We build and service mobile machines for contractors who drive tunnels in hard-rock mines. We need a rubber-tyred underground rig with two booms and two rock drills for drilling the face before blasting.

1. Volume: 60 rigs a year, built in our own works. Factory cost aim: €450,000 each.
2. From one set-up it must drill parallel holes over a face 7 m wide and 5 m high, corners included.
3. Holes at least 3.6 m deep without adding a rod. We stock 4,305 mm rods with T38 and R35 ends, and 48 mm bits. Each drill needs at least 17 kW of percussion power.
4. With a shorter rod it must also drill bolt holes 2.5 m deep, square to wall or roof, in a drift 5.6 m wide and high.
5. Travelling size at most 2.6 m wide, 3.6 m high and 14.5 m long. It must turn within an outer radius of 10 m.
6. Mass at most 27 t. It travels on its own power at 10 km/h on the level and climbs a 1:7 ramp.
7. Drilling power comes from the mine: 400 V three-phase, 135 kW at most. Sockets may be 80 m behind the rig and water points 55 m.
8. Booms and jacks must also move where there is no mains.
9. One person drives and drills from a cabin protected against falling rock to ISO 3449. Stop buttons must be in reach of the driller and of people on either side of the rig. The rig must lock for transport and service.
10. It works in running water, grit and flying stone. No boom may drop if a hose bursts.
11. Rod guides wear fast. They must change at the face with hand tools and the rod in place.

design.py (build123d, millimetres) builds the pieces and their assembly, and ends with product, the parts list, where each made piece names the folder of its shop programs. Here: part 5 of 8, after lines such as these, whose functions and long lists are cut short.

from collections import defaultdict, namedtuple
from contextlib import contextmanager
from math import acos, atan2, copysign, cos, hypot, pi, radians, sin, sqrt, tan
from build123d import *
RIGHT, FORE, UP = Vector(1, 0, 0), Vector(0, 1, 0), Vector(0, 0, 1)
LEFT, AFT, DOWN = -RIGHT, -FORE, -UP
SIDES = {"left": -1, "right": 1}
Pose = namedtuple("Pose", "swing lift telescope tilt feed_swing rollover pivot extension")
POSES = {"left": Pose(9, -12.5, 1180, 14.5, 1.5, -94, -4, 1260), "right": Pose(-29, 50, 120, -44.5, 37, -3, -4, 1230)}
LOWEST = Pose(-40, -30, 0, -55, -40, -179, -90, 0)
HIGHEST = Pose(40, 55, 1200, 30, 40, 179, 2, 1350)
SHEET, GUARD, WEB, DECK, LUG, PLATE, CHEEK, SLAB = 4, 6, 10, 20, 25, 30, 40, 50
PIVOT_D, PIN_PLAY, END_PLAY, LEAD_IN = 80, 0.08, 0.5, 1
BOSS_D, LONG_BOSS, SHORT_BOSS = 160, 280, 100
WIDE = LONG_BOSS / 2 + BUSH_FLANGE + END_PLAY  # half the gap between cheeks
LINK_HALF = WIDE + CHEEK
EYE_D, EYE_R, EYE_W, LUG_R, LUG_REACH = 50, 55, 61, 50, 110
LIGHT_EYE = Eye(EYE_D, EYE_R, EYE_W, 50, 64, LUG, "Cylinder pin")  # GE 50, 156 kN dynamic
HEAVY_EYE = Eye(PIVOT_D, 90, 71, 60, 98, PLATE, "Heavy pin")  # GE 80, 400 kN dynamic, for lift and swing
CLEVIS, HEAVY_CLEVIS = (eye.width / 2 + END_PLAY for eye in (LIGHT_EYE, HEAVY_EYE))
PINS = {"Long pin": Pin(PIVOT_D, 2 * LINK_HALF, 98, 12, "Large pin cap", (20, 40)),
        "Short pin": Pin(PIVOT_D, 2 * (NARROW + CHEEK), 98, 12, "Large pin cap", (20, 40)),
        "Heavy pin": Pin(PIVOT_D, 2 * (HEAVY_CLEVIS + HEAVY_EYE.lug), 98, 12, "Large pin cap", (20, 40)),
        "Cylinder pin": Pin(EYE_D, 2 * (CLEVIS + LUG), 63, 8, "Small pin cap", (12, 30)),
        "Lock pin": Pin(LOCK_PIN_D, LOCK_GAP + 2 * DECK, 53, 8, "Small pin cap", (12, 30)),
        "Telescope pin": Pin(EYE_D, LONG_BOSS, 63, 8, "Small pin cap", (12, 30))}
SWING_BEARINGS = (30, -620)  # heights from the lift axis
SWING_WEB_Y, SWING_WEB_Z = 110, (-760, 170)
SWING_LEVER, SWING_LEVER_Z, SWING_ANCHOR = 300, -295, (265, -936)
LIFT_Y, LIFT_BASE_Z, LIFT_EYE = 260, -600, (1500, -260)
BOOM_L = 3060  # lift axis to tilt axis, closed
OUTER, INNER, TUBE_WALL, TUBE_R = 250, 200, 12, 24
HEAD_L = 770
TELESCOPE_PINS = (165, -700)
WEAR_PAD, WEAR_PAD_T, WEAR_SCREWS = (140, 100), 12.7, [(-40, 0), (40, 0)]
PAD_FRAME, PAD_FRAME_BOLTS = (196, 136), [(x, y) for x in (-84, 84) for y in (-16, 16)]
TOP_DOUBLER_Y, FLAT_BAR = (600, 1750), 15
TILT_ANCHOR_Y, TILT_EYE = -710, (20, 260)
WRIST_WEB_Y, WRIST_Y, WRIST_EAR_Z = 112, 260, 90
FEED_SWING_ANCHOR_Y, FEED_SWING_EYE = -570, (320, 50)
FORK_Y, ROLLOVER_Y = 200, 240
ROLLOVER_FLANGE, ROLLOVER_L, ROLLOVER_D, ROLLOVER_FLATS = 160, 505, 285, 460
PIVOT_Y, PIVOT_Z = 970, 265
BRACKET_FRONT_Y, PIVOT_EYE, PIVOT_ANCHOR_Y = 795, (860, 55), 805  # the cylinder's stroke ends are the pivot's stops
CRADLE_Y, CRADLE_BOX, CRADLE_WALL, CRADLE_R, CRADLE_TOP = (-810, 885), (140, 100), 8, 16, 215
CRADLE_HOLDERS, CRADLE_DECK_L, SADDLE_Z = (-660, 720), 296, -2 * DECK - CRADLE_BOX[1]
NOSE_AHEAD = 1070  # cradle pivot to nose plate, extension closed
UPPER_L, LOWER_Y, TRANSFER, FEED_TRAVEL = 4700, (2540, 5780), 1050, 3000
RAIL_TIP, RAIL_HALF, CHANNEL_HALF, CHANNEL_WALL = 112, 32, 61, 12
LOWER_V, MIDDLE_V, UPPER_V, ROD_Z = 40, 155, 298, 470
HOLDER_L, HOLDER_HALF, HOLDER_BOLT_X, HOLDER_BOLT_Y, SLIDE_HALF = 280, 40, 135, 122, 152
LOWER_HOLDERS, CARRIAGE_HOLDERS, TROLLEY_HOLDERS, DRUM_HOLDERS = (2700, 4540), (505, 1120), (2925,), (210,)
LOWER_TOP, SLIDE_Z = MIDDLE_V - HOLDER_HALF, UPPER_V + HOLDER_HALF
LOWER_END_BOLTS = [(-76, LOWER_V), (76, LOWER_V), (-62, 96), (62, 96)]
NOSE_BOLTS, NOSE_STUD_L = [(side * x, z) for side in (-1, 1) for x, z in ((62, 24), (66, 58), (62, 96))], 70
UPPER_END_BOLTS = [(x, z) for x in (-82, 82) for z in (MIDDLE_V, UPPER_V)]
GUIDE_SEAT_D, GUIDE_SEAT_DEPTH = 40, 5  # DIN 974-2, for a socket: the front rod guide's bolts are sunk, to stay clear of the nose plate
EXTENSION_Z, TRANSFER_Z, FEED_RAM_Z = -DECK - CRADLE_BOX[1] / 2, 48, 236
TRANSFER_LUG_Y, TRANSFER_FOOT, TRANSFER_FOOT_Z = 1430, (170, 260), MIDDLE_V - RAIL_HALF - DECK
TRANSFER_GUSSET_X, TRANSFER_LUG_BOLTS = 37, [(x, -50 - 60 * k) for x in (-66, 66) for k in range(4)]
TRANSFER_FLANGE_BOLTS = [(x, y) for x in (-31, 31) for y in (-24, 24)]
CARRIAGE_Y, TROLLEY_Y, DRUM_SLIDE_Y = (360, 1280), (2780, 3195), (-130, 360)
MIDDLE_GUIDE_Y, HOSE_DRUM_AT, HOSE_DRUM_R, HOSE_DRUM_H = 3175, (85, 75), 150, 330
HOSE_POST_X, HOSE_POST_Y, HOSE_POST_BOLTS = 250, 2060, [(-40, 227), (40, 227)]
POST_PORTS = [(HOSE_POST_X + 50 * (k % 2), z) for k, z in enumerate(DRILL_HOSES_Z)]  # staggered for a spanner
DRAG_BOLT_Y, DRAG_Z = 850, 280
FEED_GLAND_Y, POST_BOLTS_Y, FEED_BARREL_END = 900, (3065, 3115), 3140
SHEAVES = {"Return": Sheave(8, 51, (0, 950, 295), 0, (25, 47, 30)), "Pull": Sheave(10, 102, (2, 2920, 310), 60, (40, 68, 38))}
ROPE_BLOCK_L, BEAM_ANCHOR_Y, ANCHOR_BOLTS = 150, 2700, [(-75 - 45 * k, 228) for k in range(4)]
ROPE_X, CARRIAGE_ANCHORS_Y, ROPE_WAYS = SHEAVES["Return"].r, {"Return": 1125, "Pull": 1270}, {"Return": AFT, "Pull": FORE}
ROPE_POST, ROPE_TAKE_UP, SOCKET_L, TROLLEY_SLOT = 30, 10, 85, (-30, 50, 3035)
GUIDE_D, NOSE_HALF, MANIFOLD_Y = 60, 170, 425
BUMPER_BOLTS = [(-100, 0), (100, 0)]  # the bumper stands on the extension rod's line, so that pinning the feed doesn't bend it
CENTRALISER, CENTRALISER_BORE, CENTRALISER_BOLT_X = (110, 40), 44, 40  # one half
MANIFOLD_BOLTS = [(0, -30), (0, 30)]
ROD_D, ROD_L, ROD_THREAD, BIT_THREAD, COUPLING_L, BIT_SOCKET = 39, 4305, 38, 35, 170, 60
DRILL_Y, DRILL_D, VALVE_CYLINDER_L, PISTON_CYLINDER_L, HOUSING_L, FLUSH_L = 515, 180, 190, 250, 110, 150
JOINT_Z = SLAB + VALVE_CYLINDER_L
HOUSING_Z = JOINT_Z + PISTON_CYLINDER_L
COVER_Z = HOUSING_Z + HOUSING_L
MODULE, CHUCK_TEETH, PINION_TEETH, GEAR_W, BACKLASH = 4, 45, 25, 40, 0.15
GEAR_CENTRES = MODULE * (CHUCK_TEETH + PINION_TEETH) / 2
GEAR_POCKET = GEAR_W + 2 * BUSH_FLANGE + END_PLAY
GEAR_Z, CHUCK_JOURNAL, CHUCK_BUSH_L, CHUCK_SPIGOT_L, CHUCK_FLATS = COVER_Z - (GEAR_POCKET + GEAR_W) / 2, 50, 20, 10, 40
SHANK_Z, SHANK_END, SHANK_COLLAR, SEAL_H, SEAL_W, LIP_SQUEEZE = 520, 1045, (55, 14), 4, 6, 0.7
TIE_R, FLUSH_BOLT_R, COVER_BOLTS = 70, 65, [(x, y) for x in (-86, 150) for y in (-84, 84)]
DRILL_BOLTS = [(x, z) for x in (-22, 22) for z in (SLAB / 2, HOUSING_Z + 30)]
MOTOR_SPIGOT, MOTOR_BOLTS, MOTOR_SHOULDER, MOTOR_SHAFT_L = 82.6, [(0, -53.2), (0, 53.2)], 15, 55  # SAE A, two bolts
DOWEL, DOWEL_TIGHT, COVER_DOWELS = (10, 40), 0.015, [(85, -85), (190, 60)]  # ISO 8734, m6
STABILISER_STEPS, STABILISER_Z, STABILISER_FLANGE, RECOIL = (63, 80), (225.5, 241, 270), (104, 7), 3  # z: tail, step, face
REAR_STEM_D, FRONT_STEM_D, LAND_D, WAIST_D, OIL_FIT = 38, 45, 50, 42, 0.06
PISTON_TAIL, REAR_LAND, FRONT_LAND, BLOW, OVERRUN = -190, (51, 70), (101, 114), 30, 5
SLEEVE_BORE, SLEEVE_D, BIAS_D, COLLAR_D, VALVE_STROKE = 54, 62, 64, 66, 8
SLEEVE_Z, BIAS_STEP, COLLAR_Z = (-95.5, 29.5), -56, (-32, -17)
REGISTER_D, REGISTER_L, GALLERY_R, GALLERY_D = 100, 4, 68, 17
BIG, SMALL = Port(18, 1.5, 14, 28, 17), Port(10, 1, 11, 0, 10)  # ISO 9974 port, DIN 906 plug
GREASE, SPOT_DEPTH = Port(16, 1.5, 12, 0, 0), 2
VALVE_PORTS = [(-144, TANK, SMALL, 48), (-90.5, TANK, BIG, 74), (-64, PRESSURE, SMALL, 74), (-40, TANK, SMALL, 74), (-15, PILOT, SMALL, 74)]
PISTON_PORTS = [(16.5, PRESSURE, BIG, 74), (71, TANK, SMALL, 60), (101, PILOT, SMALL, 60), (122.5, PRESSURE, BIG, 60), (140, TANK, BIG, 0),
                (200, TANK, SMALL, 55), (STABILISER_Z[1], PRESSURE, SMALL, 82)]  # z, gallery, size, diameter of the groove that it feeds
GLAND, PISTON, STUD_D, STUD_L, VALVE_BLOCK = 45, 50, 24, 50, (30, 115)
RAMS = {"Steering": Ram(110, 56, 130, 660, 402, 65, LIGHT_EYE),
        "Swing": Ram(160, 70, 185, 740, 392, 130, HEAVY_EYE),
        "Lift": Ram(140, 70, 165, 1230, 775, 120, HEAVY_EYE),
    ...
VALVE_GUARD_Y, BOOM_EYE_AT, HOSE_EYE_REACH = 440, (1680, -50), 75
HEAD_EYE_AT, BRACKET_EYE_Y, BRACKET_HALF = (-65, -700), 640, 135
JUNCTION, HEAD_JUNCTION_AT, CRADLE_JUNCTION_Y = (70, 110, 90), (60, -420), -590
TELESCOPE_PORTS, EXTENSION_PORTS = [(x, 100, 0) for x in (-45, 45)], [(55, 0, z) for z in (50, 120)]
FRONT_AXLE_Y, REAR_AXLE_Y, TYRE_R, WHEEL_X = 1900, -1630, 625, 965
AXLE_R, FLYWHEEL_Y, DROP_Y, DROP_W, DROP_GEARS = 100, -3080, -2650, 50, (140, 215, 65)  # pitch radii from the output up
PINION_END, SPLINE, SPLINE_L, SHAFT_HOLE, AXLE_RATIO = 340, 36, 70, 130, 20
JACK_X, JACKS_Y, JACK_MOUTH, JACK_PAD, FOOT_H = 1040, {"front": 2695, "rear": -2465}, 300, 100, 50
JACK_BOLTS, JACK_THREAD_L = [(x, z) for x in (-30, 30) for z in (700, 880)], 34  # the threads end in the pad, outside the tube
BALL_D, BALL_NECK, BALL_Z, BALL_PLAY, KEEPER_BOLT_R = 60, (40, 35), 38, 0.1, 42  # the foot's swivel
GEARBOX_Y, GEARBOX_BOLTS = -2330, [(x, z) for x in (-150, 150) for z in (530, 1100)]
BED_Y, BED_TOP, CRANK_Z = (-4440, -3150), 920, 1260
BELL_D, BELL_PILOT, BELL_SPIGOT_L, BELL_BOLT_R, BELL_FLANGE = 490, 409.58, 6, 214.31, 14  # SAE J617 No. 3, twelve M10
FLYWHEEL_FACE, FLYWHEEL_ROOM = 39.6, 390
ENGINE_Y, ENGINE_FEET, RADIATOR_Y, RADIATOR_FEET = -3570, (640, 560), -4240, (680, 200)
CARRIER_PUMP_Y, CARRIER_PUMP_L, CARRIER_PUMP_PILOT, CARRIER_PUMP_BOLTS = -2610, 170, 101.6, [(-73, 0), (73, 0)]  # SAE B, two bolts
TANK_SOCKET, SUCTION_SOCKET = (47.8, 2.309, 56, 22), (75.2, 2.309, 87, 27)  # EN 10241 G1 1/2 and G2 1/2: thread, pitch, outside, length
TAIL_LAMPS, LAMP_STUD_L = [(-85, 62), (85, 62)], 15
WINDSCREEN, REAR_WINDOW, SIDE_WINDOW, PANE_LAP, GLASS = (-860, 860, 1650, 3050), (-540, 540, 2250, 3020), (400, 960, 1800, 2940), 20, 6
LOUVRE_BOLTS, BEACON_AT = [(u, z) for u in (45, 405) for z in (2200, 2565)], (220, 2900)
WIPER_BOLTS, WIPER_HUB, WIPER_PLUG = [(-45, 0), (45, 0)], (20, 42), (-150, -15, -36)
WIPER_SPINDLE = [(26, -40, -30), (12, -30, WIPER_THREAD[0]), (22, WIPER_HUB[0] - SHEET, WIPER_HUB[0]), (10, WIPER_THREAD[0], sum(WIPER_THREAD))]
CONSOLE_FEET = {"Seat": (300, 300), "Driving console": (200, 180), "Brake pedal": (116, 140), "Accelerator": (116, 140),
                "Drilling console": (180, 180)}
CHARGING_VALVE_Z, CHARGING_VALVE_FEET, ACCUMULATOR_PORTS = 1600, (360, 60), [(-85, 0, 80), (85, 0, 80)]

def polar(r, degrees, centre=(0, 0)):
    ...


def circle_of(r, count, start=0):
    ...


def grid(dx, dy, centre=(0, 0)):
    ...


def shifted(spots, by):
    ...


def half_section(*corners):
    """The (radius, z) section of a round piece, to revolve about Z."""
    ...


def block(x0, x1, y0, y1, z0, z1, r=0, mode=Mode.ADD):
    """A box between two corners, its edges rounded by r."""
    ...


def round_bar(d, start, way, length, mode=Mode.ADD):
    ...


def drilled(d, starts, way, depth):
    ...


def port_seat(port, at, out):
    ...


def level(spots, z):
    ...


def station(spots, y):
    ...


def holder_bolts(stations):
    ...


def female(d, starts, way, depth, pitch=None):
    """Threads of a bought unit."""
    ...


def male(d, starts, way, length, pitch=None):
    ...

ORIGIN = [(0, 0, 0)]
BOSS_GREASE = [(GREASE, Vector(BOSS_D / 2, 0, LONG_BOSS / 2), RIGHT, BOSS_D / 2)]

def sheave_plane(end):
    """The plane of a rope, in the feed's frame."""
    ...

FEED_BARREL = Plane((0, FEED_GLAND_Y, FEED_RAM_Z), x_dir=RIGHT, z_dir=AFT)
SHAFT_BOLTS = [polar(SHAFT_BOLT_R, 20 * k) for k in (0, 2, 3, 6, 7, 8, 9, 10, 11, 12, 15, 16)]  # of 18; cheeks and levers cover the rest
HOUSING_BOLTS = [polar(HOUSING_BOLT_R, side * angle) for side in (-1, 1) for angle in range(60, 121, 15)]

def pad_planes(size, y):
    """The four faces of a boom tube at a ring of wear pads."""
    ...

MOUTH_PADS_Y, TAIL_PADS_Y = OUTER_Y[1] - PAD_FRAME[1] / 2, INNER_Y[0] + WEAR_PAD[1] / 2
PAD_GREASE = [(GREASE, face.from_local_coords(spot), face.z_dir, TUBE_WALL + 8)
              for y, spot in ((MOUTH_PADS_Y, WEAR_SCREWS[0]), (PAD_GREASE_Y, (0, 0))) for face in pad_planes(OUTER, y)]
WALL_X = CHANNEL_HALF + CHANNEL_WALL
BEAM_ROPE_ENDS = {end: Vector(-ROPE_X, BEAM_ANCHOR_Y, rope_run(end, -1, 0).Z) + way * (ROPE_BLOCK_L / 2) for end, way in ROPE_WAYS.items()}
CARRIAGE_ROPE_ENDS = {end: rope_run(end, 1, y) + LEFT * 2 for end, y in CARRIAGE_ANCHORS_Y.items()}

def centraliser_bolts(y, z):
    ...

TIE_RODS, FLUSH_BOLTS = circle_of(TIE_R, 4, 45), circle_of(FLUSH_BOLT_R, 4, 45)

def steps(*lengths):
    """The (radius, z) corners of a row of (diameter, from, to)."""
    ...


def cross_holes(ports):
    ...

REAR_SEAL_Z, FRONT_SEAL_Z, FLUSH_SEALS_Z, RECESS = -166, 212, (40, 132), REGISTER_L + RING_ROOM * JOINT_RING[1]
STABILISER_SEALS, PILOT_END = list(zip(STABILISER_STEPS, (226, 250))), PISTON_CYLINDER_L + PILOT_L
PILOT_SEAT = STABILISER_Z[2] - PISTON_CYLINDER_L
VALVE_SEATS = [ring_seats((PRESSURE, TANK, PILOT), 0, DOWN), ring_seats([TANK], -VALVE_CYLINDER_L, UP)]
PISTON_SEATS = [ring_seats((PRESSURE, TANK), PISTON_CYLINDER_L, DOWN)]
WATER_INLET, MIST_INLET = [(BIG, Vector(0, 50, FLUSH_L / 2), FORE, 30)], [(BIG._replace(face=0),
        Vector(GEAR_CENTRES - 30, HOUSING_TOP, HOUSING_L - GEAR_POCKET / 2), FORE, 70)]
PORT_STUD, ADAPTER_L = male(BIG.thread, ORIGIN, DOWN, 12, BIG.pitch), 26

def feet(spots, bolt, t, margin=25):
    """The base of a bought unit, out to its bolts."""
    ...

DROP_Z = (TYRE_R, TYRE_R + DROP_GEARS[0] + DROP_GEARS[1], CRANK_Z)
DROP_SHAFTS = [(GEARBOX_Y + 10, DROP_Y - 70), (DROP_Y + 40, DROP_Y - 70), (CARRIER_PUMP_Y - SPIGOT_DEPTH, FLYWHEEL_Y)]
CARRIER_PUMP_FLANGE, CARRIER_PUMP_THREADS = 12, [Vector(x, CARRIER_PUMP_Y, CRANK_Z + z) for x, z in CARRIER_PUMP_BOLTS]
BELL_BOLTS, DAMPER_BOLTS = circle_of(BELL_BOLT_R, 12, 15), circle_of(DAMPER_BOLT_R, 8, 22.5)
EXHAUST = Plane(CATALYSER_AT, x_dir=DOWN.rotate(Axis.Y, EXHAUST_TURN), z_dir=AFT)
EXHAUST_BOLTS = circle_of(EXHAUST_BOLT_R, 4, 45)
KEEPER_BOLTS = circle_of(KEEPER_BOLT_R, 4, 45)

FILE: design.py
def foot_pedal(name, height):
    with BuildPart() as part:
        feet(grid(*CONSOLE_FEET[name]), 10, WEB, 15)
        block(-38, 38, 15, 85, 5, height)
        round_bar(18, (0, 50, 5), UP, 95)  # plunger
        round_bar(30, (-38, -70, 20), RIGHT, 76)  # heel
        with Locations(Pos(0, -70, 20) * Rot(X=35) * Pos(Y=110)):
            Box(80, 220, 12)
    return part.part


def make_brake_pedal():
    return foot_pedal("Brake pedal", 65)


def make_accelerator():
    return foot_pedal("Accelerator", 45)


def make_charging_valve():
    with BuildPart() as part:
        feet(grid(*CHARGING_VALVE_FEET), 12, 12)
        block(-150, 150, -55, 55, 5, ACCUMULATOR_PORTS[0][2])
        for spot in ACCUMULATOR_PORTS:
            round_bar(40, spot, UP, 30)
            with Locations(Vector(spot) + UP * 90):
                Sphere(75)
    return part.part


def make_air_conditioner():
    with BuildPart() as part:
        block(-195, 195, -205, 205, 0, 25)
        block(-130, 130, -200, 200, 10, 180, 15)
        drilled(8, level(CONDITIONER_BOLTS, 0), UP, 16)
    return part.part


LOUVRE_CENTRE = [sum(spot[k] for spot in LOUVRE_BOLTS) / 4 for k in (0, 1)]
CONDITIONER_BOLTS = shifted(LOUVRE_BOLTS, (-LOUVRE_CENTRE[0], -LOUVRE_CENTRE[1]))

# ---------------------------------------------------------------- lamps and fittings, most on an M10 stud

LAMP_STUD = male(10, ORIGIN, DOWN, LAMP_STUD_L)
STRAINER_ENDS = [(-190, 0, 130), (190 - TANK_SOCKET[3], 0, 130)]
STRAINER_PORTS = female(TANK_SOCKET[0], STRAINER_ENDS, RIGHT, TANK_SOCKET[3], TANK_SOCKET[1])  # ISO 228 G1 1/2


def stud_foot(height, d=26):
    round_bar(10, (0, 0, 0), DOWN, LAMP_STUD_L)
    round_bar(d, (0, 0, 0), UP, height)


def make_work_lamp():
    with BuildPart() as part:
        stud_foot(40)
        block(-70, 70, -45, 45, 32, 140, 18)
    return part.part


def make_reversing_lamp():
    with BuildPart() as part:
        stud_foot(45)
        block(-74, 74, -85, 20, 38, 150, 24)
    return part.part


def make_roof_lamp():
    with BuildPart() as part:
        stud_foot(25)
        revolve(half_section((0, 20), (35, 20), (66, 60), (66, 85, 10), (0, 95)), Axis.Z)
    return part.part


def make_stop_lamp():
    with BuildPart() as part:
        stud_foot(5)
        block(-120, 120, -50, 50, 2, 45, 10)
    return part.part


def make_reel_switch():
    """Winds its reel in or out from beside the guide rollers."""
    with BuildPart() as part:
        stud_foot(5)
        block(-38, 38, -75, 75, 2, 60, 8)
        for y in (-28, 28):
            round_bar(28, (0, y, 55), UP, 13)
    return part.part


def make_beacon():
    with BuildPart() as part:
        stud_foot(60, 36)
        round_bar(124, (0, -25, 75), FORE, 55)
        round_bar(104, (0, 0, 75), FORE, 130)
        with Locations((0, 130, 75)):
            Sphere(51, rotation=(90, 0, 0))
        for x, z in circle_of(62, 4, 45):  # wire guard
            round_bar(5, (x, -15, 75 + z), FORE, 205)
        with BuildSketch(*(Plane.XZ.offset(-y) for y in (80, 135, 190))), Locations((0, 75)):
            Circle(66)
            Circle(58, mode=Mode.SUBTRACT)
        extrude(amount=3, both=True)
    return part.part


def make_wiper_motor():
    """Inside the cabin; the spindle's bearing stands out through the wall."""
    with BuildPart() as part:
        block(-60, 60, -45, 18, -66, -SHEET)
        round_bar(56, WIPER_PLUG, RIGHT, 100)
        round_bar(22, (0, 0, -SHEET), UP, WIPER_HUB[0] - 0.2)
        for d, z0, z1 in WIPER_SPINDLE[:2]:
            drilled(d + 0.1, [(0, 0, z0 - 0.1)], UP, z1 - z0 + 0.2)
        drilled(8, level(WIPER_BOLTS, -SHEET), DOWN, 20)
    return part.part


def make_wiper_spindle():
    """Ends in a collar, a knurl and an M10 thread for the arm."""
    with BuildPart() as part:
        for d, z0, z1 in WIPER_SPINDLE:
            round_bar(d, (0, 0, z0), UP, z1 - z0)
    return part.part


def make_wiper():
    with BuildPart() as part:
        round_bar(40, (0, 0, WIPER_HUB[0]), UP, WIPER_HUB[1] - WIPER_HUB[0])
        block(-14, 14, -480, 0, 28, 42)
        block(-6, 6, -680, -240, GLASS + 0.1, 30)
        drilled(12, ORIGIN, UP, WIPER_HUB[1])
    return part.part


def make_water_strainer():
    with BuildPart() as part:
        stud_foot(130, 30)
        round_bar(62, (-190, 0, 130), RIGHT, 380)
        round_bar(105, (-70, 0, 130), RIGHT, 130)
        round_bar(84, (95, 0, 130), RIGHT, 60)
        round_bar(60, (0, 0, 130), Vector(-1, -1, 0).normalized(), 150)
        drilled(TANK_SOCKET[0], STRAINER_ENDS, RIGHT, TANK_SOCKET[3])
    return part.part


def make_power_plug():
    with BuildPart() as part:
        stud_foot(150, 30)
        block(-20, 60, -20, 20, 135, 165, 5)
        round_bar(70, (35, 0, 150), RIGHT, 210)
        round_bar(105, (105, 0, 150), RIGHT, 110)
    return part.part


# ---------------------------------------------------------------- fitting

PLACES, BODIES = defaultdict(list), defaultdict(list)
JOINS, JOINTS, STOPS, LOOPS, COUPLES, DRIVES, TOOLS, FLOWS, CABLES, ORDER = ([] for _ in range(10))
BENCHES, PORTS, HOSE_EYES = [ORDER], {}, []
NIPPLE = 20
WITH_LAST = None  # as a way in: goes in with the piece before it, as part of one unit


def facing(at, way, across=None):
    """A place whose Z looks along way."""
    return Plane(at, x_dir=across or (FORE if abs(way.X) > 0.9 else RIGHT), z_dir=way).location


def turned_over(side):
    """Gives a flat right-hand piece as the left-hand one."""
    return Rot(Y=90 - 90 * side)


def turned_round(side):
    return Rot(Z=90 - 90 * side)


class Link:
    """A rigid body, and a frame in which its pieces are placed."""

    def __init__(self, name, frame=Location()):
        self.name, self.frame = name, frame

    def moved(self, place):
        return Link(self.name, self.frame * place)

    def point(self, p=(0, 0, 0)):
        return list((self.frame * Pos(Vector(p))).position)

    def vector(self, v):
        return list(Vector(self.point(v)) - self.frame.position)

    def step(self, copies, way):
        """The next step of assembly; way is where it comes from, or a list of moves outward from its place."""
        if way is WITH_LAST:
            BENCHES[-1][-1]["put"] += copies
        elif isinstance(way, list):
            BENCHES[-1].append({"put": copies, "path": [self.vector(move) for move in way]})
        else:
            BENCHES[-1].append({"put": copies, "from": self.vector(way.normalized()), "travel": way.length if way.length > 2 else 600})

    def fit(self, piece, place=Location(), way=UP, **joins):
        """Adds a copy, its step, and its joins (weld=, press=, glue=: a copy or a list of them)."""
        PLACES[piece].append(self.frame * place)
        copy = f"{piece}-{len(PLACES[piece])}"
        BODIES[self.name].append(copy)
        self.step([copy], way)
        for kind, others in joins.items():
            JOINS.extend([copy, other, kind] for other in ([others] if isinstance(others, str) else others))
        return copy

    def fasten(self, piece, spots, way, path=None, **joins):
        """Bolts or nuts that bear on the spots, heads toward way."""
        return [self.fit(piece, facing(spot, way), WITH_LAST if k else path or way, **joins) for k, spot in enumerate(spots)]

    def weld_nuts(self, d, spots, way, sheet, then=()):
        """Threads for a sheet that is too thin to tap."""
        self.fasten(f"Weld nut M{d}", spots, way, [way * 40, *then], weld=sheet)

    @contextmanager
    def group(self, name, way):
        """What is fitted inside is built aside, then brought in as one."""
        BENCHES.append([])
        yield
        steps = BENCHES.pop()
        BENCHES[-1].append({"group": name, "steps": steps})
        self.step(["@" + name], way)

    def joint(self, kind, name, body, at, axis, limits, value, words):
        JOINTS.append({"name": name, "type": kind, "on": self.name, "moves": body, "at": self.point(at), "axis": self.vector(axis), **words})
        if limits:
            JOINTS[-1]["range"] = [limit - value for limit in limits]

    def hinge(self, name, body, at, axis, limits=None, angle=0, **words):
        """The link that turns on this one, with its frame on the axis."""
        self.joint("hinge", name, body, at, axis, limits, angle, words)
        return Link(body, self.frame * Location(tuple(at), tuple(axis), angle))

    def slide(self, name, body, at, axis, limits, out=0, **words):
        """The link that slides on this one."""
        self.joint("slide", name, body, at, axis, limits, out, words)
        return Link(body, self.frame * Pos(axis * out))


def stops(joint, low, high=None):
    ends = next(j["range"] for j in JOINTS if j["name"] == joint)
    STOPS.extend({"joint": joint, "at": at, "between": list(pair)} for at, pair in zip(ends, (low, high or low)))


def drive(joint, by, rated, peak, speed, brake=True):
    # a cylinder's rated torque is that at its shortest lever, and its brake is its load-holding valve
    DRIVES.append({"joint": joint, "by": list(by), "rated": rated, "peak": peak, "speed": speed, "brake": brake})


def cable(d, finish, *runs):
    """A hose, rope or cable; each run is a link and the points on it. A point within NIPPLE of an end only aims that end."""
    points = [(link.name, Vector(link.point(p))) for link, *spots in runs for p in spots]
    first, last = points[1][1] - points[0][1], points[-1][1] - points[-2][1]
    for k, leg in ((1, first), (-2, last)):
        if round(leg.length) <= NIPPLE:
            del points[k]
    legs = [(b - a).normalized() for (_, a), (_, b) in zip(points, points[1:])]
    ways = [first, *(a + b for a, b in zip(legs, legs[1:])), last]
    CABLES.append({"d": d, "finish": finish, "through": [[body, list(p), list(way.normalized())] for (body, p), way in zip(points, ways)]})


def fit_pair(link, piece, place, apart, way, **joins):
    """Two copies, one to each side of place by the vector apart."""
    return [link.fit(piece, Pos(apart * side) * place, apart.normalized() * side if way is None else way, **joins) for side in (-1, 1)]


def fit_clevis(link, piece, foot, out, axis, to, eye=LIGHT_EYE):
    """Two lugs that stand on a plate, for a cylinder's eye."""
    return fit_pair(link, piece, facing(foot, out, axis), axis * ((eye.width + eye.lug) / 2 + END_PLAY), out, weld=to)


def fit_hose_eye(link, place, to):
    """Its grommet goes in when the boom is built."""
    eye = link.moved(place)
    HOSE_EYES.append((eye, eye.fit("Hose eye", weld=to)))


def fit_boss(link, length, at, axis, to, nipple=None):
    """A long boss has its grease nipple on the side nipple."""
    seat = link.moved(facing(Vector(at) - axis * (length / 2), axis, nipple))
    boss = seat.fit("Long boss" if length == LONG_BOSS else "Short boss", weld=to)
    if nipple:
        fit_in_port(seat, "Grease nipple", *BOSS_GREASE)
    return boss


def fit_bushes(link, boss, length, at, axis):
    for way in (axis, -axis):
        link.fit("Pivot bush", facing(Vector(at) + way * (length / 2), -way), way * 100, press=boss)


def fit_cap(link, name, at, way, then=()):
    pin = PINS[name]
    far = Vector(at) + way * (pin.grip / 2)
    link.fit(pin.cap, facing(far, way), [way * 20, *then])
    link.fasten("Bolt M%dx%d" % pin.bolt, [far + way * pin.head_t], way, [way * (pin.bolt[1] + 5), *then])


def fit_pin(link, name, at, way, then=(), cap=True):
    """A pin from the side way, and its cap and bolt from the other; then is their further way out."""
    pin = PINS[name]
    link.fit(name, facing(Vector(at) + way * (pin.grip / 2), -way), [way * (pin.grip + 10), *then])
    if name == "Short pin":
        link.fasten("Grease nipple", [Vector(at) + way * (pin.grip / 2 + pin.head_t)], way, [way * 30, *then])
    if cap:
        fit_cap(link, name, at, -way, then)


def fit_ram(name, kind, base, base_at, lever, lever_at, axis, way, pins_from=1, then=()):
    """A cylinder pinned between two links; its valve looks along axis."""
    ram, start, end = RAMS[kind], Vector(base.point(base_at)), Vector(lever.point(lever_at))
    length = (end - start).length
    base.hinge(f"{name} eye", f"{name} barrel", base_at, axis)
    barrel = Link(f"{name} barrel", facing(start, (end - start).normalized(), Vector(base.vector(axis))))
    rod = barrel.slide(f"{name} stroke", f"{name} rod", (0, 0, ram.closed - ram.neck), UP, (ram.closed, ram.closed + ram.stroke), length)
    base.step([], way)
    parts = barrel.fit(f"{kind} barrel", way=WITH_LAST), rod.fit(f"{kind} rod", way=WITH_LAST)
    stops(f"{name} stroke", parts)
    LOOPS.append({"between": [rod.name, lever.name], "at": list(end), "axis": base.vector(axis)})
    PORTS[name] = barrel.moved(Pos(ram.outside / 2 + VALVE_BLOCK[0], 0, ram.neck + VALVE_BLOCK[1]))
    fit_pin(base, ram.eye.pin, base_at, axis * pins_from, then)
    fit_pin(lever, ram.eye.pin, lever_at, axis * pins_from)
    return parts


def fit_holders(link, stations, z, way):
    """Pad holders in pairs on a plate, their V at height z; those that hang under their plate come onto the rail from the side."""
    for y in stations:
        for side in (-1, 1):
            place = Pos(side * RAIL_TIP, y, z) * turned_round(side)
            with link.group(f"pad holder {len(PLACES['Pad holder']) + 1}", UP if way is UP else RIGHT * side):
                link.fit("Pad holder", place)
                link.fit("Slide pad", place, FORE * HOLDER_L)
    link.fasten("Bolt M12x100", level(holder_bolts(stations), z + way.Z * HOLDER_HALF), way)


def fit_beam(link, name, ends, rails, way):
    """A feed beam, with a wear strip bonded to each of its rails."""
    with link.group(link.name, way):
        beam = link.fit(f"{name} beam", Pos(Y=ends[0]))
        for z in rails:
            for side in (-1, 1):
                place = facing((side * RAIL_TIP, sum(ends) / 2, z), Vector(-side, 0, 1).normalized(), FORE * side)
                link.fit(f"{name} wear strip", place, RIGHT * side, glue=beam)

def fit_motor(mount, name):
    """An orbital motor with its flange at the mount's origin; returns its two parts and the link of its shaft."""
    rotor = mount.hinge(name, f"{name} shaft", (0, 0, 0), UP)
    motor = mount.fit("Orbital motor", way=DOWN * 120), rotor.fit("Orbital motor shaft", way=WITH_LAST)
    mount.fasten("Cap screw M12x35", level(MOTOR_BOLTS, -15), DOWN, DOWN * 180)
    return motor, rotor


def fit_seal(link, stem, z, way):
    link.fit(f"Lip seal {stem}", Pos(Z=z), way * 100)  # it is folded to pass the bore, and springs into its groove


def fit_rings(link, seat):
    _, spots, way, depth = seat
    link.fasten("Gallery ring", [spot + way * (depth / 2) for spot in spots], -way)


def fit_in_port(link, piece, hole):
    """Returns the link, moved onto the fitting."""
    port, at, out, _ = hole
    seat = link.moved(facing(port_seat(port, at, out) - out * (port is SMALL), out))
    seat.fit(piece, way=UP * 100)
    return seat


def build_drill(name, body):
    """The rock drill, along the Z of body; returns the link that turns with the shank."""
    joint, pinion_axis = body.moved(Pos(Z=JOINT_Z)), body.moved(Pos(X=GEAR_CENTRES))
    housing = body.fit("Gear housing", Pos(Z=HOUSING_Z))
    for link, bush in ((body, "Chuck bush"), (pinion_axis, "Guide bush")):
        link.fit(bush, facing((0, 0, COVER_Z - GEAR_POCKET), DOWN), press=housing)
    stabiliser = body.slide(f"{name} recoil", f"{name} stabiliser", (0, 0, HOUSING_Z), UP, (-RECOIL, 0), holds_by="load",
                            after={f"{name} percussion": -BLOW})
    with body.group(f"{name} piston cylinder", DOWN):
        front = joint.fit("Piston cylinder")
        for stem, z in [(FRONT_STEM_D, FRONT_SEAL_Z), *STABILISER_SEALS]:
            fit_seal(joint, stem, z, UP)
        fit_rings(joint, *PISTON_SEATS)
        damper = stabiliser.fit("Stabiliser", Pos(Z=JOINT_Z))
        chuck = stabiliser.hinge(f"{name} rotation", f"{name} drill string", (0, 0, GEAR_Z), UP).moved(Pos(Z=-GEAR_Z))
        stabiliser.fit("Thrust washer", Pos(Z=HOUSING_Z + PILOT_SEAT))
        chuck.fit("Thrust rollers", Pos(Z=HOUSING_Z + PILOT_SEAT), WITH_LAST)
    piston = joint.slide(f"{name} percussion", f"{name} piston", (0, 0, 0), UP, (-BLOW - OVERRUN, 0), holds_by="load")
    striker = piston.fit("Drill piston", way=DOWN)
    valve = joint.slide(f"{name} shuttle", f"{name} sleeve valve", (0, 0, COLLAR_Z[0]), UP, (-VALVE_STROKE, 0), holds_by="load")
    sleeve = valve.fit("Sleeve valve", way=DOWN)
    with body.group(f"{name} valve cylinder", DOWN):
        rear = joint.fit("Valve cylinder")
        fit_seal(joint, REAR_STEM_D, REAR_SEAL_Z, DOWN)
        joint.fit("Joint ring", Pos(Z=-(RECESS + REGISTER_L) / 2))
        for seat in VALVE_SEATS:
            fit_rings(joint, seat)
    back = body.fit("Drill rear cover", way=DOWN)
    body.fasten("Tie bolt", level(TIE_RODS, 0), DOWN)
    motor, rotor = fit_motor(pinion_axis.moved(Pos(Z=HOUSING_Z)), f"{name} rotation motor")
    pinion = rotor.fit("Drill pinion", Pos(Z=GEAR_Z - HOUSING_Z))
    gear = chuck.fit("Chuck gear", Pos(Z=GEAR_Z))
    nose = COVER_Z + SLAB
    with body.group(f"{name} gear cover", UP):
        cover = body.fit("Gear cover", Pos(Z=COVER_Z))
        for link, bush in ((body, "Pivot bush"), (pinion_axis, "Guide bush")):
            link.fit(bush, Pos(Z=COVER_Z), DOWN, press=cover)
        pinion_axis.fit("Core plug", Pos(Z=nose), press=cover)
    body.fasten("Bolt M12x70", level(COVER_BOLTS, nose), UP)
    body.fasten("Dowel", level(COVER_DOWELS, COVER_Z), UP, press=[housing, cover])
    shank, head = chuck.fit("Shank adapter"), body.moved(Pos(Z=nose))
    with body.group(f"{name} flushing head", UP):
        head.fit("Flushing head")
        for z, way in zip(FLUSH_SEALS_Z, (DOWN, UP)):
            fit_seal(head, ROD_THREAD, z, way)
    head.fasten("Bolt M12x40", level(FLUSH_BOLTS, DECK), UP)
    mouths = cross_holes(VALVE_PORTS + PISTON_PORTS)
    for hole in (hole for hole in mouths if hole[0] is SMALL):
        fit_in_port(joint, "Gallery plug", hole)
    outlet, high, inlet, low = (hole for hole in mouths if hole[0] is BIG)
    for hole in (high, low):
        fit_in_port(joint, "Accumulator", hole)
    for line, link, hole in (("return", joint, outlet), ("percussion", joint, inlet), ("mist", body.moved(Pos(Z=HOUSING_Z)), *MIST_INLET),
                             ("water", head, *WATER_INLET)):
        PORTS[f"{name} {line}"] = fit_in_port(link, "Hose adapter", hole).moved(Pos(Z=ADAPTER_L) * Rot(Y=-90))
    stops(f"{name} percussion", (striker, back), (striker, shank))
    stops(f"{name} recoil", (damper, front), (damper, housing))
    stops(f"{name} shuttle", (sleeve, rear), (sleeve, front))
    COUPLES.append({"follows": f"{name} rotation motor", "drive": f"{name} rotation", "ratio": -CHUCK_TEETH / PINION_TEETH,
                    "between": [pinion, gear]})
    drive(f"{name} rotation", motor, 500, 625, 1680, brake=False)
    return chuck


def fit_rope_end(link, end, at, way, out, shims=True):
    """A socket on a post's face, drawn by a screw from behind the post; all come in from the side out."""
    link.fasten("Cap screw M12x60", [at - way * ROPE_POST], -way, [way * -63, out * 300])
    if shims:
        link.fasten("Rope shims", [at], way, [way * 33, out * 300])
    link.fit(f"{end} rope socket", facing(at + way * (ROPE_TAKE_UP * shims), way), [way * 33, out * 300])


def fit_sheave(trolley, name, end):
    """The cap clamps the bearing's inner ring on its stub."""
    stub, half, joint = trolley.moved(sheave_plane(end).location), SHEAVES[end].bearing[2] / 2, f"{name} {end.lower()} sheave"
    wheel = stub.hinge(joint, joint, (0, 0, 0), UP)
    with wheel.group(joint, UP * 100):
        wheel.fit(f"{end} outer ring", Pos(Z=-half), press=wheel.fit(f"{end} sheave"))
        stub.fit(f"{end} inner ring", Pos(Z=-half), WITH_LAST)
    stub.fit("Small pin cap", Pos(Z=half))
    stub.fasten("Bolt M12x30", [(0, 0, half + PINS["Cylinder pin"].head_t)], UP)


def fit_centraliser(link, y):
    for side in (-1, 1):
        link.fit("Centraliser half", Pos(0, y, ROD_Z) * turned_over(side))
    link.fasten("Bolt M10x100", centraliser_bolts(y, ROD_Z + CENTRALISER[1]), UP)


def build_feed(name, cradle, extension, inward):
    """Both beams, carriage, trolley and drill; the frame of cradle is that of the feed with its extension closed."""
    lower = cradle.slide(f"{name} feed extension", f"{name} lower beam", (0, LOWER_Y[1] - NOSE_AHEAD, LOWER_V), FORE, (0, HIGHEST.extension),
                         extension)
    fit_beam(lower, "Lower", LOWER_Y, [LOWER_V], FORE * 2000)
    base = LOWER_Y[1] - RAMS["Extension"].closed
    heel = cradle.moved(facing((0, base, EXTENSION_Z), FORE, LEFT * inward))
    ram = (heel.fit("Extension barrel", way=UP * 3400),
           lower.fit("Extension rod", facing((0, LOWER_Y[1], EXTENSION_Z), FORE), WITH_LAST))
    cradle.fasten("Nut M24", [(0, base - DECK, EXTENSION_Z)], AFT)
    heel.fasten("Long adapter", EXTENSION_PORTS, RIGHT)
    stops(f"{name} feed extension", ram)
    drive(f"{name} feed extension", ram, 39000, 65000, 150)
    face = LOWER_Y[1] + CHEEK
    with lower.group(f"{name} nose", FORE * 700):
        nose = lower.fit("Nose plate", Pos(Y=LOWER_Y[1]))
        fit_pair(lower, "Nose skid", Pos(Y=LOWER_Y[1]), RIGHT * (NOSE_HALF + WEB / 2), AFT, weld=nose)
        fit_centraliser(lower, LOWER_Y[1])
    lower.fasten("Bolt M16x90", station(NOSE_BOLTS, face), FORE)  # class 10.9
    lower.fasten("Nut M24", [(0, face, EXTENSION_Z)], FORE)
    fit_unit(lower, "Nose bumper", facing((0, face, EXTENSION_Z), FORE), BUMPER_BOLTS, "Bolt M12x30", WEB)

    upper = lower.slide(f"{name} beam transfer", f"{name} upper beam", (0, sum(LOWER_HOLDERS) / 2, MIDDLE_V), FORE, (0, TRANSFER))
    ram = (lower.fit("Transfer barrel", facing((0, LOWER_Y[0], TRANSFER_Z), AFT), AFT * 1400),
           upper.fit("Transfer rod", facing((0, TRANSFER_LUG_Y, TRANSFER_Z), AFT), WITH_LAST))
    lower.fit("Lower end plate", Pos(Y=LOWER_Y[0]), AFT * 1400)
    lower.fasten("Bolt M16x50", station(LOWER_END_BOLTS, LOWER_Y[0] - DECK), AFT)
    lower.fasten("Bolt M12x40", station(shifted(TRANSFER_FLANGE_BOLTS, (0, TRANSFER_Z)), LOWER_Y[0] - DECK), AFT)
    stops(f"{name} beam transfer", ram)
    drive(f"{name} beam transfer", ram, 40000, 44000, 150)
    fit_beam(upper, "Upper", (0, UPPER_L), [MIDDLE_V, UPPER_V], AFT * 3500)
    lug = upper.moved(Pos(Y=TRANSFER_LUG_Y))
    with lug.group(f"{name} transfer lug", AFT * 1600):
        sole = lug.fit("Transfer foot", Pos(Z=TRANSFER_FOOT_Z))
        fit_pair(lug, "Transfer gusset", Location(), RIGHT * TRANSFER_GUSSET_X, DOWN, weld=[sole, lug.fit("Transfer lug", way=DOWN, weld=sole)])
    lug.fasten("Bolt M12x40", level(TRANSFER_LUG_BOLTS, TRANSFER_FOOT_Z), DOWN)
    lug.fasten("Nut M24", [(0, -DECK, TRANSFER_Z)], AFT)
    with upper.group(f"{name} beam rope anchor", UP):
        upper.fit("Beam rope anchor", Pos(-ROPE_X, BEAM_ANCHOR_Y, 0))
        for end, way in ROPE_WAYS.items():
            fit_rope_end(upper, end, BEAM_ROPE_ENDS[end], way, RIGHT, shims=end == "Return")
    upper.fasten("Bolt M12x30", [(-WALL_X, BEAM_ANCHOR_Y + y, z) for y, z in ANCHOR_BOLTS], LEFT)

    trolley = upper.slide(f"{name} trolley", f"{name} hose trolley", (0, TROLLEY_HOLDERS[0], UPPER_V), FORE, (0, FEED_TRAVEL / 2))
    with trolley.group(f"{name} feed cylinder", UP):
        barrel = trolley.fit("Feed barrel", FEED_BARREL.location)
        rod = upper.fit("Feed rod", facing((0, 0, FEED_RAM_Z), AFT), WITH_LAST)
        for end in SHEAVES:
            fit_sheave(trolley, name, end)
    with trolley.group(f"{name} drum slide", UP):
        follower = trolley.fit("Drum slide", Pos(Z=SLIDE_Z + DECK / 2) * turned_over(inward))
        trolley.fit("Drag bar", way=DOWN, weld=follower)
        foot = Vector(inward * HOSE_DRUM_AT[0], HOSE_DRUM_AT[1], SLIDE_Z + DECK)
        trolley.fit("Hose guard", Pos(foot), weld=follower)
        trolley.fit("Hose drum axle", Pos(foot))
        trolley.hinge(f"{name} hose drum", f"{name} hose drum", foot, UP).fit("Hose drum", way=WITH_LAST)
    fit_holders(trolley, DRUM_HOLDERS, UPPER_V, DOWN)
    trolley.fasten("Bolt M12x40", [(0, DRAG_BOLT_Y, DRAG_Z + LUG)], UP)
    carriage = upper.slide(f"{name} drill feed", f"{name} carriage", (0, sum(CARRIAGE_HOLDERS) / 2, UPPER_V), FORE, (0, FEED_TRAVEL))
    with carriage.group(f"{name} carriage", UP):
        plate = carriage.fit("Carriage plate", Pos(Z=SLIDE_Z))
        for end, piece, out in (("Return", "Carriage rope anchor", DOWN), ("Pull", "Pull rope anchor", UP)):
            carriage.fit(piece, Pos(CARRIAGE_ROPE_ENDS[end]), out, weld=plate)
            fit_rope_end(carriage, end, CARRIAGE_ROPE_ENDS[end], ROPE_WAYS[end], out)
        with carriage.group(f"{name} rock drill", UP):
            string = build_drill(name, carriage.moved(facing((0, DRILL_Y, ROD_Z), FORE, LEFT)))
        carriage.fasten("Bolt M16x40", level(shifted(DRILL_BOLTS, (0, DRILL_Y)), SLIDE_Z), DOWN)
        carriage.fit("Hose manifold", Pos(0, MANIFOLD_Y, SLIDE_Z + DECK) * turned_round(-inward))
        carriage.fasten("Bolt M12x40", level(shifted(MANIFOLD_BOLTS, (0, MANIFOLD_Y)), SLIDE_Z), DOWN)
    fit_holders(carriage, CARRIAGE_HOLDERS, UPPER_V, DOWN)
    with trolley.group(f"{name} trolley", [FORE * (UPPER_L - TROLLEY_Y[0]), UP * 600]):
        table = trolley.fit("Trolley plate", Pos(Z=SLIDE_Z))
        trolley.fit("Middle rod guide", Pos(0, MIDDLE_GUIDE_Y, ROD_Z), weld=table)
        fit_centraliser(trolley, MIDDLE_GUIDE_Y)
        fit_holders(trolley, TROLLEY_HOLDERS, UPPER_V, DOWN)
    trolley.fasten("Bolt M16x40", [(0, y, SLIDE_Z + DECK) for y in POST_BOLTS_Y], UP)
    post = upper.moved(Pos(Y=HOSE_POST_Y) * turned_round(inward))
    with post.group(f"{name} hose post", RIGHT):
        post.fit("Hose post", way=RIGHT, weld=post.fit("Hose post foot", Pos(X=WALL_X)))
    post.fasten("Bolt M10x20", [(WALL_X + WEB, y, z) for y, z in HOSE_POST_BOLTS], RIGHT)
    for way in (FORE, AFT):
        post.fasten("Post adapter", station(POST_PORTS, way.Y * (CHEEK / 2 - SPOT_DEPTH)), way, [way * 30, RIGHT * 300])
    upper.fit("Front rod guide", Pos(Y=UPPER_L))
    fit_centraliser(upper, UPPER_L)
    upper.fasten("Bolt M16x40", station(UPPER_END_BOLTS, UPPER_L + DECK - GUIDE_SEAT_DEPTH), FORE)
    upper.fit("Feed end plate", way=AFT)
    upper.fasten("Bolt M16x50", station(UPPER_END_BOLTS, -DECK), AFT)
    upper.fasten("Nut M24", [(0, -DECK, FEED_RAM_Z)], AFT)
    stops(f"{name} trolley", (barrel, rod))
    stops(f"{name} drill feed", (plate, follower), (plate, table))
    # the barrel under the trolley drives the carriage by two ropes, at twice its own speed
    COUPLES.append({"follows": f"{name} trolley", "drive": f"{name} drill feed", "ratio": 0.5, "cable": True})
    drive(f"{name} drill feed", (rod, barrel), 25000, 34000, 400)

    string.fit("Rod coupling", Pos(Z=SHANK_END))
    string.fit("Drill rod", Pos(Z=SHANK_END), UP * (ROD_L + 100))
    bit = string.fit("Button bit", Pos(Z=SHANK_END + ROD_L))
    TOOLS.append({"on": bit, "at": string.point((0, 0, SHANK_END + ROD_L + 30)),
                  "payload_kg": 45})  # a second rod; the work is the feed's thrust
    FLOWS.append({"of": "water", "bar": 15, "in": PORTS[f"{name} water"].point((-5, 0, 0)), "out": string.point((0, 0, SHANK_END + ROD_L + 25))})
    return upper, trolley, carriage


def build_boom(name, side, support):
    """One boom, from the swing link outward; the origin of support is where swing axis and lift height meet."""
    pose, inward = POSES[name], -side
    limits = Pose(*zip(LOWEST, HIGHEST))  # each axis alone; the driller keeps the feed off its own boom
    zero, cheeks, clevis, heavy_clevis = (0, 0, 0), WIDE + CHEEK / 2, CLEVIS + LUG / 2, HEAVY_CLEVIS + HEAVY_EYE.lug / 2

    link = support.hinge(f"{name} boom swing", f"{name} swing link", zero, UP, limits.swing, pose.swing)
    web_face = SWING_WEB_Y + PLATE
    with link.group(f"{name} swing link", FORE):
        web = link.fit("Swing web", Pos(Y=SWING_WEB_Y))
        bosses = [fit_boss(link, SHORT_BOSS, (0, 0, z), way, link.fit("Swing ear", Pos(Z=z), AFT, weld=web)) for z,
                  way in zip(SWING_BEARINGS, (UP, DOWN))]
        fit_pair(link, "Swing lever", Pos(Z=SWING_LEVER_Z) * turned_over(inward), UP * heavy_clevis, AFT, weld=web)
        fit_pair(link, "Lift cheek", Pos(Y=LIFT_Y), RIGHT * cheeks, FORE, weld=web)
        fit_clevis(link, "Heavy lug", (0, web_face, LIFT_BASE_Z), FORE, RIGHT, web, HEAVY_EYE)
        for boss, z in zip(bosses, SWING_BEARINGS):
            fit_bushes(link, boss, SHORT_BOSS, (0, 0, z), UP)
    for z, way in zip(SWING_BEARINGS, (UP, DOWN)):
        fit_pin(support, "Short pin", (0, 0, z), way, [AFT * 120, RIGHT * (side * 600)])
    anchor = (inward * SWING_ANCHOR[0], SWING_ANCHOR[1], SWING_LEVER_Z)
    ram = fit_ram(f"{name} swing", "Swing", support, anchor, link, (inward * SWING_LEVER, 0, SWING_LEVER_Z), DOWN,
                  [RIGHT * (inward * 196), FORE * 1500 + RIGHT * (inward * 30)], -1, [RIGHT * (inward * 200)])
    drive(f"{name} boom swing", ram, 80000, 125000, 8)

    outer = link.hinge(f"{name} boom lift", f"{name} outer boom", (0, LIFT_Y, 0), RIGHT, limits.lift, pose.lift)
    inner = outer.slide(f"{name} telescope", f"{name} inner boom", (0, MOUTH_PADS_Y, 0), FORE, limits.telescope, pose.telescope).moved(Pos(Y=BOOM_L))
    with outer.group(f"{name} boom", FORE):
        tube = outer.fit("Outer tube")
        plates = fit_pair(outer, "Root plate", Location(), RIGHT * ((LONG_BOSS + OUTER) / 4), None, weld=tube)
        boss = fit_boss(outer, LONG_BOSS, zero, RIGHT, plates, UP)
        saddle = outer.fit("Lift saddle", Pos(0, LIFT_EYE[0], -OUTER / 2), DOWN, weld=tube)
        fit_pair(outer, "Lift lug", Pos(0, *LIFT_EYE), RIGHT * heavy_clevis, DOWN, weld=saddle)
        doublers = fit_pair(outer, "Boom doubler", Pos(Y=LIFT_EYE[0]), RIGHT * ((OUTER + WEB) / 2), None, weld=[tube, saddle])
        outer.fit("Top doubler", Pos(Z=OUTER / 2), weld=tube)
        fit_pair(outer, "Mouth collar", Pos(Y=MOUTH_PADS_Y), FORE * (WEAR_PAD[1] / 2), FORE, weld=tube)
        outer.fit("Hose junction", facing((side * LONG_BOSS / 2, VALVE_GUARD_Y, 0), RIGHT * side, UP), RIGHT * side, weld=plates[side > 0])
        outer.fit("Boom valve guard", Pos(side * OUTER / 2, VALVE_GUARD_Y, 100) * turned_round(side), RIGHT * side, weld=tube)
        fit_hose_eye(outer, facing((side * (OUTER / 2 + WEB), *BOOM_EYE_AT), RIGHT * side, UP), doublers[side > 0])
        fit_bushes(outer, boss, LONG_BOSS, zero, RIGHT)
        ram = (outer.fit("Telescope barrel", facing((0, TELESCOPE_PINS[0], 0), FORE), FORE * 2300),
               inner.fit("Telescope rod", facing((0, TELESCOPE_PINS[1], 0), FORE), WITH_LAST))
        fit_pin(outer, "Telescope pin", (0, TELESCOPE_PINS[0], 0), RIGHT)
        outer.moved(facing((0, TELESCOPE_PINS[0], 0), FORE)).fasten("Long adapter", TELESCOPE_PORTS, FORE)
        for hole in PAD_GREASE:
            fit_in_port(outer, "Grease nipple", hole)
        with inner.group(f"{name} inner boom", FORE * 2300):
            tube = inner.fit("Inner tube")
            plates = fit_pair(inner, "Head side", Location(), RIGHT * ((INNER + CHEEK) / 2), None, weld=tube)
            boss = fit_boss(inner, LONG_BOSS, zero, RIGHT, plates, DOWN)
            strap = inner.fit("Head strap", Pos(0, -HEAD_L, -(INNER + WEB) / 2), DOWN, weld=[tube, *plates])
            saddle = inner.fit("Tilt saddle", Pos(0, -HEAD_L, INNER / 2), weld=[tube, *plates])
            fit_clevis(inner, "Anchor lug", (0, TILT_ANCHOR_Y, INNER / 2 + LUG), UP, RIGHT, saddle)
            fit_hose_eye(inner, facing((*HEAD_EYE_AT, -INNER / 2 - WEB), DOWN), strap)
            inner.fit("Hose junction", facing((*HEAD_JUNCTION_AT, -INNER / 2 - WEB), DOWN), DOWN, weld=strap)
            fit_bushes(inner, boss, LONG_BOSS, zero, RIGHT)
            for face in pad_planes(INNER, TAIL_PADS_Y):
                seat = inner.moved(face.location)
                seat.fit("Wear pad")
                seat.fasten("Pad screw", level(WEAR_SCREWS, WEAR_PAD_T - 2), UP)
        for face in pad_planes(OUTER, MOUTH_PADS_Y):
            seat = outer.moved(face.location)
            with seat.group(f"mouth pad {len(PLACES['Pad frame']) + 1}", [FORE * (PAD_FRAME[1] + 2), UP * 400]):
                for piece in ("Pad frame", "Wear pad"):
                    seat.fit(piece, facing((0, 0, -TUBE_WALL), DOWN))
            seat.fasten("Bolt M10x20", level(PAD_FRAME_BOLTS, 0), UP)
        fit_pin(inner, "Telescope pin", (0, TELESCOPE_PINS[1], 0), RIGHT)
    stops(f"{name} telescope", ram)
    drive(f"{name} telescope", ram, 81000, 133000, 150)
    fit_pin(link, "Long pin", (0, LIFT_Y, 0), RIGHT * inward)
    ram = fit_ram(f"{name} lift", "Lift", link, (0, web_face + LUG_REACH, LIFT_BASE_Z), outer, (0, *LIFT_EYE), RIGHT * side,
                  [Vector(0, *polar(205, pose.lift - 60)), RIGHT * (side * 900)], -1)
    drive(f"{name} boom lift", ram, 100000, 180000, 8)

    wrist = inner.hinge(f"{name} feed tilt", f"{name} wrist link", zero, RIGHT, limits.tilt, pose.tilt)
    with wrist.group(f"{name} wrist link", FORE * 900):
        web = wrist.fit("Wrist web", Pos(Y=WRIST_WEB_Y))
        wrist.fit("Wrist cheek", Pos(X=-cheeks), AFT, weld=web)
        arm = wrist.fit("Wrist arm", Pos(X=cheeks), AFT, weld=web)
        fit_pair(wrist, "Tilt lever", Pos(0, *TILT_EYE), RIGHT * clevis, AFT, weld=web)
        saddle = wrist.fit("Anchor saddle", facing((LINK_HALF, FEED_SWING_ANCHOR_Y, 0), RIGHT, DOWN), RIGHT, weld=arm)
        fit_clevis(wrist, "Anchor lug", (LINK_HALF + DECK, FEED_SWING_ANCHOR_Y, 0), RIGHT, DOWN, saddle)
        ears = fit_pair(wrist, "Wrist ear", Pos(Y=WRIST_Y), UP * (WRIST_EAR_Z + CHEEK / 2), FORE, weld=web)
        for ear, way in zip(ears, (DOWN, UP)):
            wrist.fit("Wrist rib", Pos(way * (WRIST_EAR_Z + CHEEK / 2)), RIGHT, weld=[arm, web, ear])
        fit_bushes(wrist, fit_boss(wrist, LONG_BOSS, (0, WRIST_Y, 0), UP, ears, LEFT), LONG_BOSS, (0, WRIST_Y, 0), UP)
    fit_pin(wrist, "Long pin", zero, RIGHT)
    ram = fit_ram(f"{name} tilt", "Tilt", inner, (0, TILT_ANCHOR_Y, INNER / 2 + LUG + LUG_REACH), wrist, (0, *TILT_EYE), LEFT, UP, -1)
    drive(f"{name} feed tilt", ram, 30000, 60000, 8)

    fork = wrist.hinge(f"{name} feed swing", f"{name} wrist fork", (0, WRIST_Y, 0), UP, limits.feed_swing, pose.feed_swing)
    bracket = fork.hinge(f"{name} rollover", f"{name} cradle bracket", (0, ROLLOVER_Y, 0), FORE, limits.rollover,
                         pose.rollover).moved(Pos(Y=-ROLLOVER_Y))
    with fork.group(f"{name} rollover", FORE):
        flange = fork.fit("Fork flange", Pos(Y=FORK_Y))
        fit_pair(fork, "Fork lever", Location(), UP * clevis, AFT, weld=flange)
        fit_pair(fork, "Fork cheek", Location(), UP * cheeks, AFT, weld=flange)
        place = facing((0, ROLLOVER_Y, 0), FORE)
        actuator = fork.fit("Rollover shaft", place, FORE), bracket.fit("Rollover housing", place, WITH_LAST)
        fork.fasten("Bolt M20x70", station(SHAFT_BOLTS, FORK_Y), AFT)  # class 10.9
        with bracket.group(f"{name} cradle bracket", FORE):
            ring = bracket.fit("Bracket ring", Pos(Y=ROLLOVER_Y + ROLLOVER_FLANGE))
            plates = fit_pair(bracket, "Bracket cheek", Location(), RIGHT * cheeks, FORE, weld=ring)
            front = bracket.fit("Bracket front", Pos(Y=BRACKET_FRONT_Y), DOWN, weld=plates)
            fit_pair(bracket, "Bracket lug", Pos(0, *PIVOT_EYE), RIGHT * clevis, FORE, weld=front)
            fit_hose_eye(bracket, facing((inward * cheeks, BRACKET_EYE_Y, -BRACKET_HALF), DOWN, FORE), plates[inward > 0])
        for half in (UP, DOWN):
            spots = [(x, ROLLOVER_Y + ROLLOVER_FLANGE + PLATE, z) for x, z in HOUSING_BOLTS if z * half.Z > 0]
            bracket.fasten("Bolt M20x60", spots, FORE, [FORE * 70, half * 400])
    fit_pin(fork, "Long pin", zero, DOWN)
    anchor = (LINK_HALF + DECK + LUG_REACH, FEED_SWING_ANCHOR_Y, 0)
    ram = fit_ram(f"{name} feed swing", "Feed swing", wrist, anchor, fork, (*FEED_SWING_EYE, 0), DOWN, RIGHT)
    drive(f"{name} feed swing", ram, 28000, 38000, 8)
    drive(f"{name} rollover", actuator, 21000, 26800, 15)

    cradle = bracket.hinge(f"{name} cradle pivot", f"{name} cradle", (0, PIVOT_Y, PIVOT_Z), RIGHT, limits.pivot, pose.pivot)
    deck = cradle.moved(Pos(Z=CRADLE_TOP))
    with cradle.group(f"{name} feed", UP):
        box = deck.fit("Cradle box", Pos(0, CRADLE_Y[0], EXTENSION_Z))
        deck.fit("Cradle end", Pos(0, CRADLE_Y[0], EXTENSION_Z), AFT, weld=box)
        plates = fit_pair(cradle, "Cradle cheek", Location(), RIGHT * ((CRADLE_BOX[0] + DECK) / 2), None, weld=box)
        boss = fit_boss(cradle, LONG_BOSS, zero, RIGHT, plates, AFT)
        saddle = deck.fit("Anchor saddle", facing((0, PIVOT_ANCHOR_Y, SADDLE_Z + DECK), DOWN), DOWN, weld=[box, *plates])
        fit_clevis(deck, "Anchor lug", (0, PIVOT_ANCHOR_Y, SADDLE_Z), DOWN, RIGHT, saddle)
        for y in CRADLE_HOLDERS:
            fit_pair(deck, "Deck shoulder", Pos(Y=y), RIGHT * (SLIDE_HALF + FLAT_BAR / 2), None, weld=deck.fit("Cradle deck", Pos(Y=y), weld=box))
        deck.fit("Hose junction", facing((side * CRADLE_BOX[0] / 2, CRADLE_JUNCTION_Y, EXTENSION_Z), RIGHT * side, UP), RIGHT * side, weld=box)
        fit_bushes(cradle, boss, LONG_BOSS, zero, RIGHT)
        fit_holders(deck, CRADLE_HOLDERS, LOWER_V, UP)
        feed = build_feed(name, deck.moved(Pos(Y=NOSE_AHEAD - LOWER_Y[1])), pose.extension, inward)
    fit_pin(bracket, "Long pin", (0, PIVOT_Y, PIVOT_Z), RIGHT)
    ram = fit_ram(f"{name} pivot", "Tilt", deck, (0, PIVOT_ANCHOR_Y, SADDLE_Z - LUG_REACH), bracket, (0, *PIVOT_EYE), RIGHT * side,
                  DOWN + FORE / 10)
    drive(f"{name} cradle pivot", ram, 25000, 43000, 8)
    return outer, inner, wrist, fork, bracket, deck, *feed


def fit_unit(link, piece, place, spots, bolt, base, way=UP, path=None):
    """A bought unit, bolted down through its base."""
    seat = link.moved(place)
    copy = seat.fit(piece, way=way)
    seat.fasten(bolt, level(spots, base), UP, path)
    return copy


def fit_in_panel(link, piece, place, t=SHEET, path=DOWN * 60):
    seat = link.moved(place)
    copy = seat.fit(piece)
    seat.fasten("Ring nut", [(0, 0, -t)], DOWN, path)
    return copy


@contextmanager
def hung_door(frame, name, place, jamb, hinges, fins, axis, latch_at, grip, opens):
    """A door that is fitted out aside and hung by two weld-on hinges; fins are the ways in which their halves look."""
    door = Link(frame.hinge(name, name, hinges[0], axis, (0, opens), after={f"{name} latch": 90}, lifts_off=True).name, frame.frame)
    latch = door.moved(latch_at).hinge(f"{name} latch", f"{name} latch", (0, 0, 0), UP, (0, 90))
    latch_joint = JOINTS[-1]
    # the bare door lines up the hinges for welding, and is lifted off to get its seal, glass and fittings
    with door.group(name, [fins[0] * -28, Plane(latch_at).z_dir * 500]):
        leaf = door.fit(name.capitalize(), place)
        for at in hinges:
            door.fit("Hinge socket half", facing(at, UP, fins[0]), -fins[0], weld=leaf)
            frame.fit("Hinge pin half", facing(at, UP, fins[1]), DOWN * 60, weld=jamb)
        yield door, leaf
        latch_joint["holds_by"] = [fit_in_panel(door, "Latch housing", latch_at), latch.fit(grip)]
        latch.fit("Latch tongue", way=DOWN * 100)
        if grip == "Latch handle":
            latch.fit("Latch lever", way=WITH_LAST)


def fit_jack(frame, end, side_name):
    x, y, toward = SIDES[side_name] * JACK_X, JACKS_Y[end], FORE if end == "front" else AFT
    name, ram = f"{end} {side_name} jack", RAMS["Jack"]
    shoulder = BALL_Z + BALL_NECK[1]
    out = JACK_MOUTH - shoulder - ram.neck
    leg = frame.slide(name, f"{name} leg", (x, y, JACK_MOUTH), DOWN, (-out, ram.stroke - out))
    leg.joint("ball", f"{name} foot", f"{name} foot", (x, y, BALL_Z), UP, (-10, 10), 0, {"slack": True})
    foot = Link(f"{name} foot", leg.frame * Pos(x, y, 0))
    with frame.group(name, RIGHT * SIDES[side_name]):
        across = toward.cross(DOWN)
        parts = frame.fit("Jack barrel", facing((x, y, JACK_MOUTH), DOWN, across)), leg.fit("Jack rod", facing((x, y, shoulder), DOWN), WITH_LAST)
        foot.fit("Jack foot", way=DOWN)
        for side in (-1, 1):
            foot.fit("Foot keeper", Pos(Z=FOOT_H) * turned_round(side), FORE * side)
        for spot in KEEPER_BOLTS:
            foot.fasten("Bolt M8x20", [(*spot, FOOT_H + GUARD)], UP, [UP * 40, Vector(spot) * 5])
    frame.fasten("Bolt M20x60", station(shifted(JACK_BOLTS, (x, 0)), y + toward.Y * (JACK_PAD + PLATE)), toward, toward * 200)
    stops(name, parts)
    drive(name, parts, 100000, 165000, 60)


def geared(follows, by, ratio, *copies):
    COUPLES.append({"follows": follows, "drive": by, "ratio": ratio, "between": list(copies), "unit": True})

def fit_axle(beam, end, y, line):
    """An axle with its hubs and pinion, running straight ahead; returns the two hubs' links."""
    beam.fit(f"{end.capitalize()} axle", Pos(0, y, TYRE_R), DOWN)
    pinion, hubs = line.fit("Axle pinion", Pos(0, y, TYRE_R), WITH_LAST), []
    for side_name, side in SIDES.items():
        name, centre = f"{end} {side_name} wheel", (side * WHEEL_X, y, TYRE_R)
        hubs.append(Link(beam.hinge(name, name, centre, LEFT).name, facing(centre, RIGHT * side)))
        hub = hubs[-1].fit("Wheel hub", way=WITH_LAST)
        if name == DRIVEN_WHEEL:
            geared(line.name, name, AXLE_RATIO, pinion, hub)
        else:
            geared(name, line.name, 1 / AXLE_RATIO, hub, pinion)
    return hubs


def fit_power_train(rear, line):
    line.fit("Rear drive shaft", Pos(0, DROP_SHAFTS[0][0], TYRE_R), [AFT * 400, DOWN * 400])
    idler, crank = (Link(rear.hinge(name, name, (0, DROP_Y, z), FORE).name) for name, z in zip(("transmission idler", "crankshaft"), DROP_Z[1:]))
    rear.fit("Transmission", way=[AFT * 340, UP * 1600])
    wheels = [link.fit(f"Transmission {part}", way=WITH_LAST) for link, part in ((line, "output"), (idler, "idler"), (crank, "input"))]
    rear.fasten("Bolt M20x60", station(GEARBOX_BOLTS, GEARBOX_Y + PLATE), FORE, [FORE * 90, DOWN * 800])
    fit_unit(rear, "Radiator", Pos(0, RADIATOR_Y, BED_TOP), grid(*RADIATOR_FEET), "Bolt M12x30", 8, UP * 1300)
    bed = rear.moved(Pos(0, ENGINE_Y, BED_TOP))
    flywheel = crank.moved(Pos(0, FLYWHEEL_Y, CRANK_Z))
    with bed.group("diesel", [AFT * (SPLINE_L + 3), UP * 1700]):
        diesel = bed.fit("Diesel engine"), flywheel.fit("Engine flywheel", way=WITH_LAST)
        flywheel.fit("Flexible coupling", way=FORE)
        flywheel.fasten("Bolt M10x30", station(DAMPER_BOLTS, WEB - FLYWHEEL_FACE), FORE)
    # the bell's spigot and bolts line the diesel up; its rubber feet are bolted down after them, and only bear its weight
    for half in (UP, DOWN):
        spots = [(x, FLYWHEEL_Y + BELL_FLANGE, CRANK_Z + z) for x, z in BELL_BOLTS if z * half.Z > 0]
        rear.fasten("Bolt M10x30", spots, FORE, [FORE * 40, half * 900])
    bed.fasten("Bolt M16x40", level(grid(*ENGINE_FEET), 20), UP)
    outlet = bed.moved(EXHAUST.location)
    with bed.group("exhaust", [AFT * 5, UP * 1600]):
        outlet.fit("Exhaust flange", way=DOWN, weld=outlet.fit("Exhaust pipe"))
    for spot in EXHAUST_BOLTS:
        outlet.fasten("Bolt M10x30", [(*spot, WEB)], UP, [UP * 40, Vector(spot)])
    pad = facing((0, CARRIER_PUMP_Y, CRANK_Z), FORE)
    rear.fit("Carrier pump", pad, [FORE * (SPLINE_L + 3), UP * 900])
    crank.fit("Carrier pump rotor", pad, WITH_LAST)
    rear.fasten("Bolt M12x30", [spot + FORE * CARRIER_PUMP_FLANGE for spot in CARRIER_PUMP_THREADS], FORE, [FORE * 40, UP * 900])
    geared(idler.name, line.name, -DROP_GEARS[0] / DROP_GEARS[1], wheels[1], wheels[0])
    geared(crank.name, idler.name, -DROP_GEARS[1] / DROP_GEARS[2], wheels[2], wheels[1])
    drive(DRIVEN_WHEEL, diesel, 18000, 40000, 305)  # all four wheels, in top gear; the peak is the converter's stall
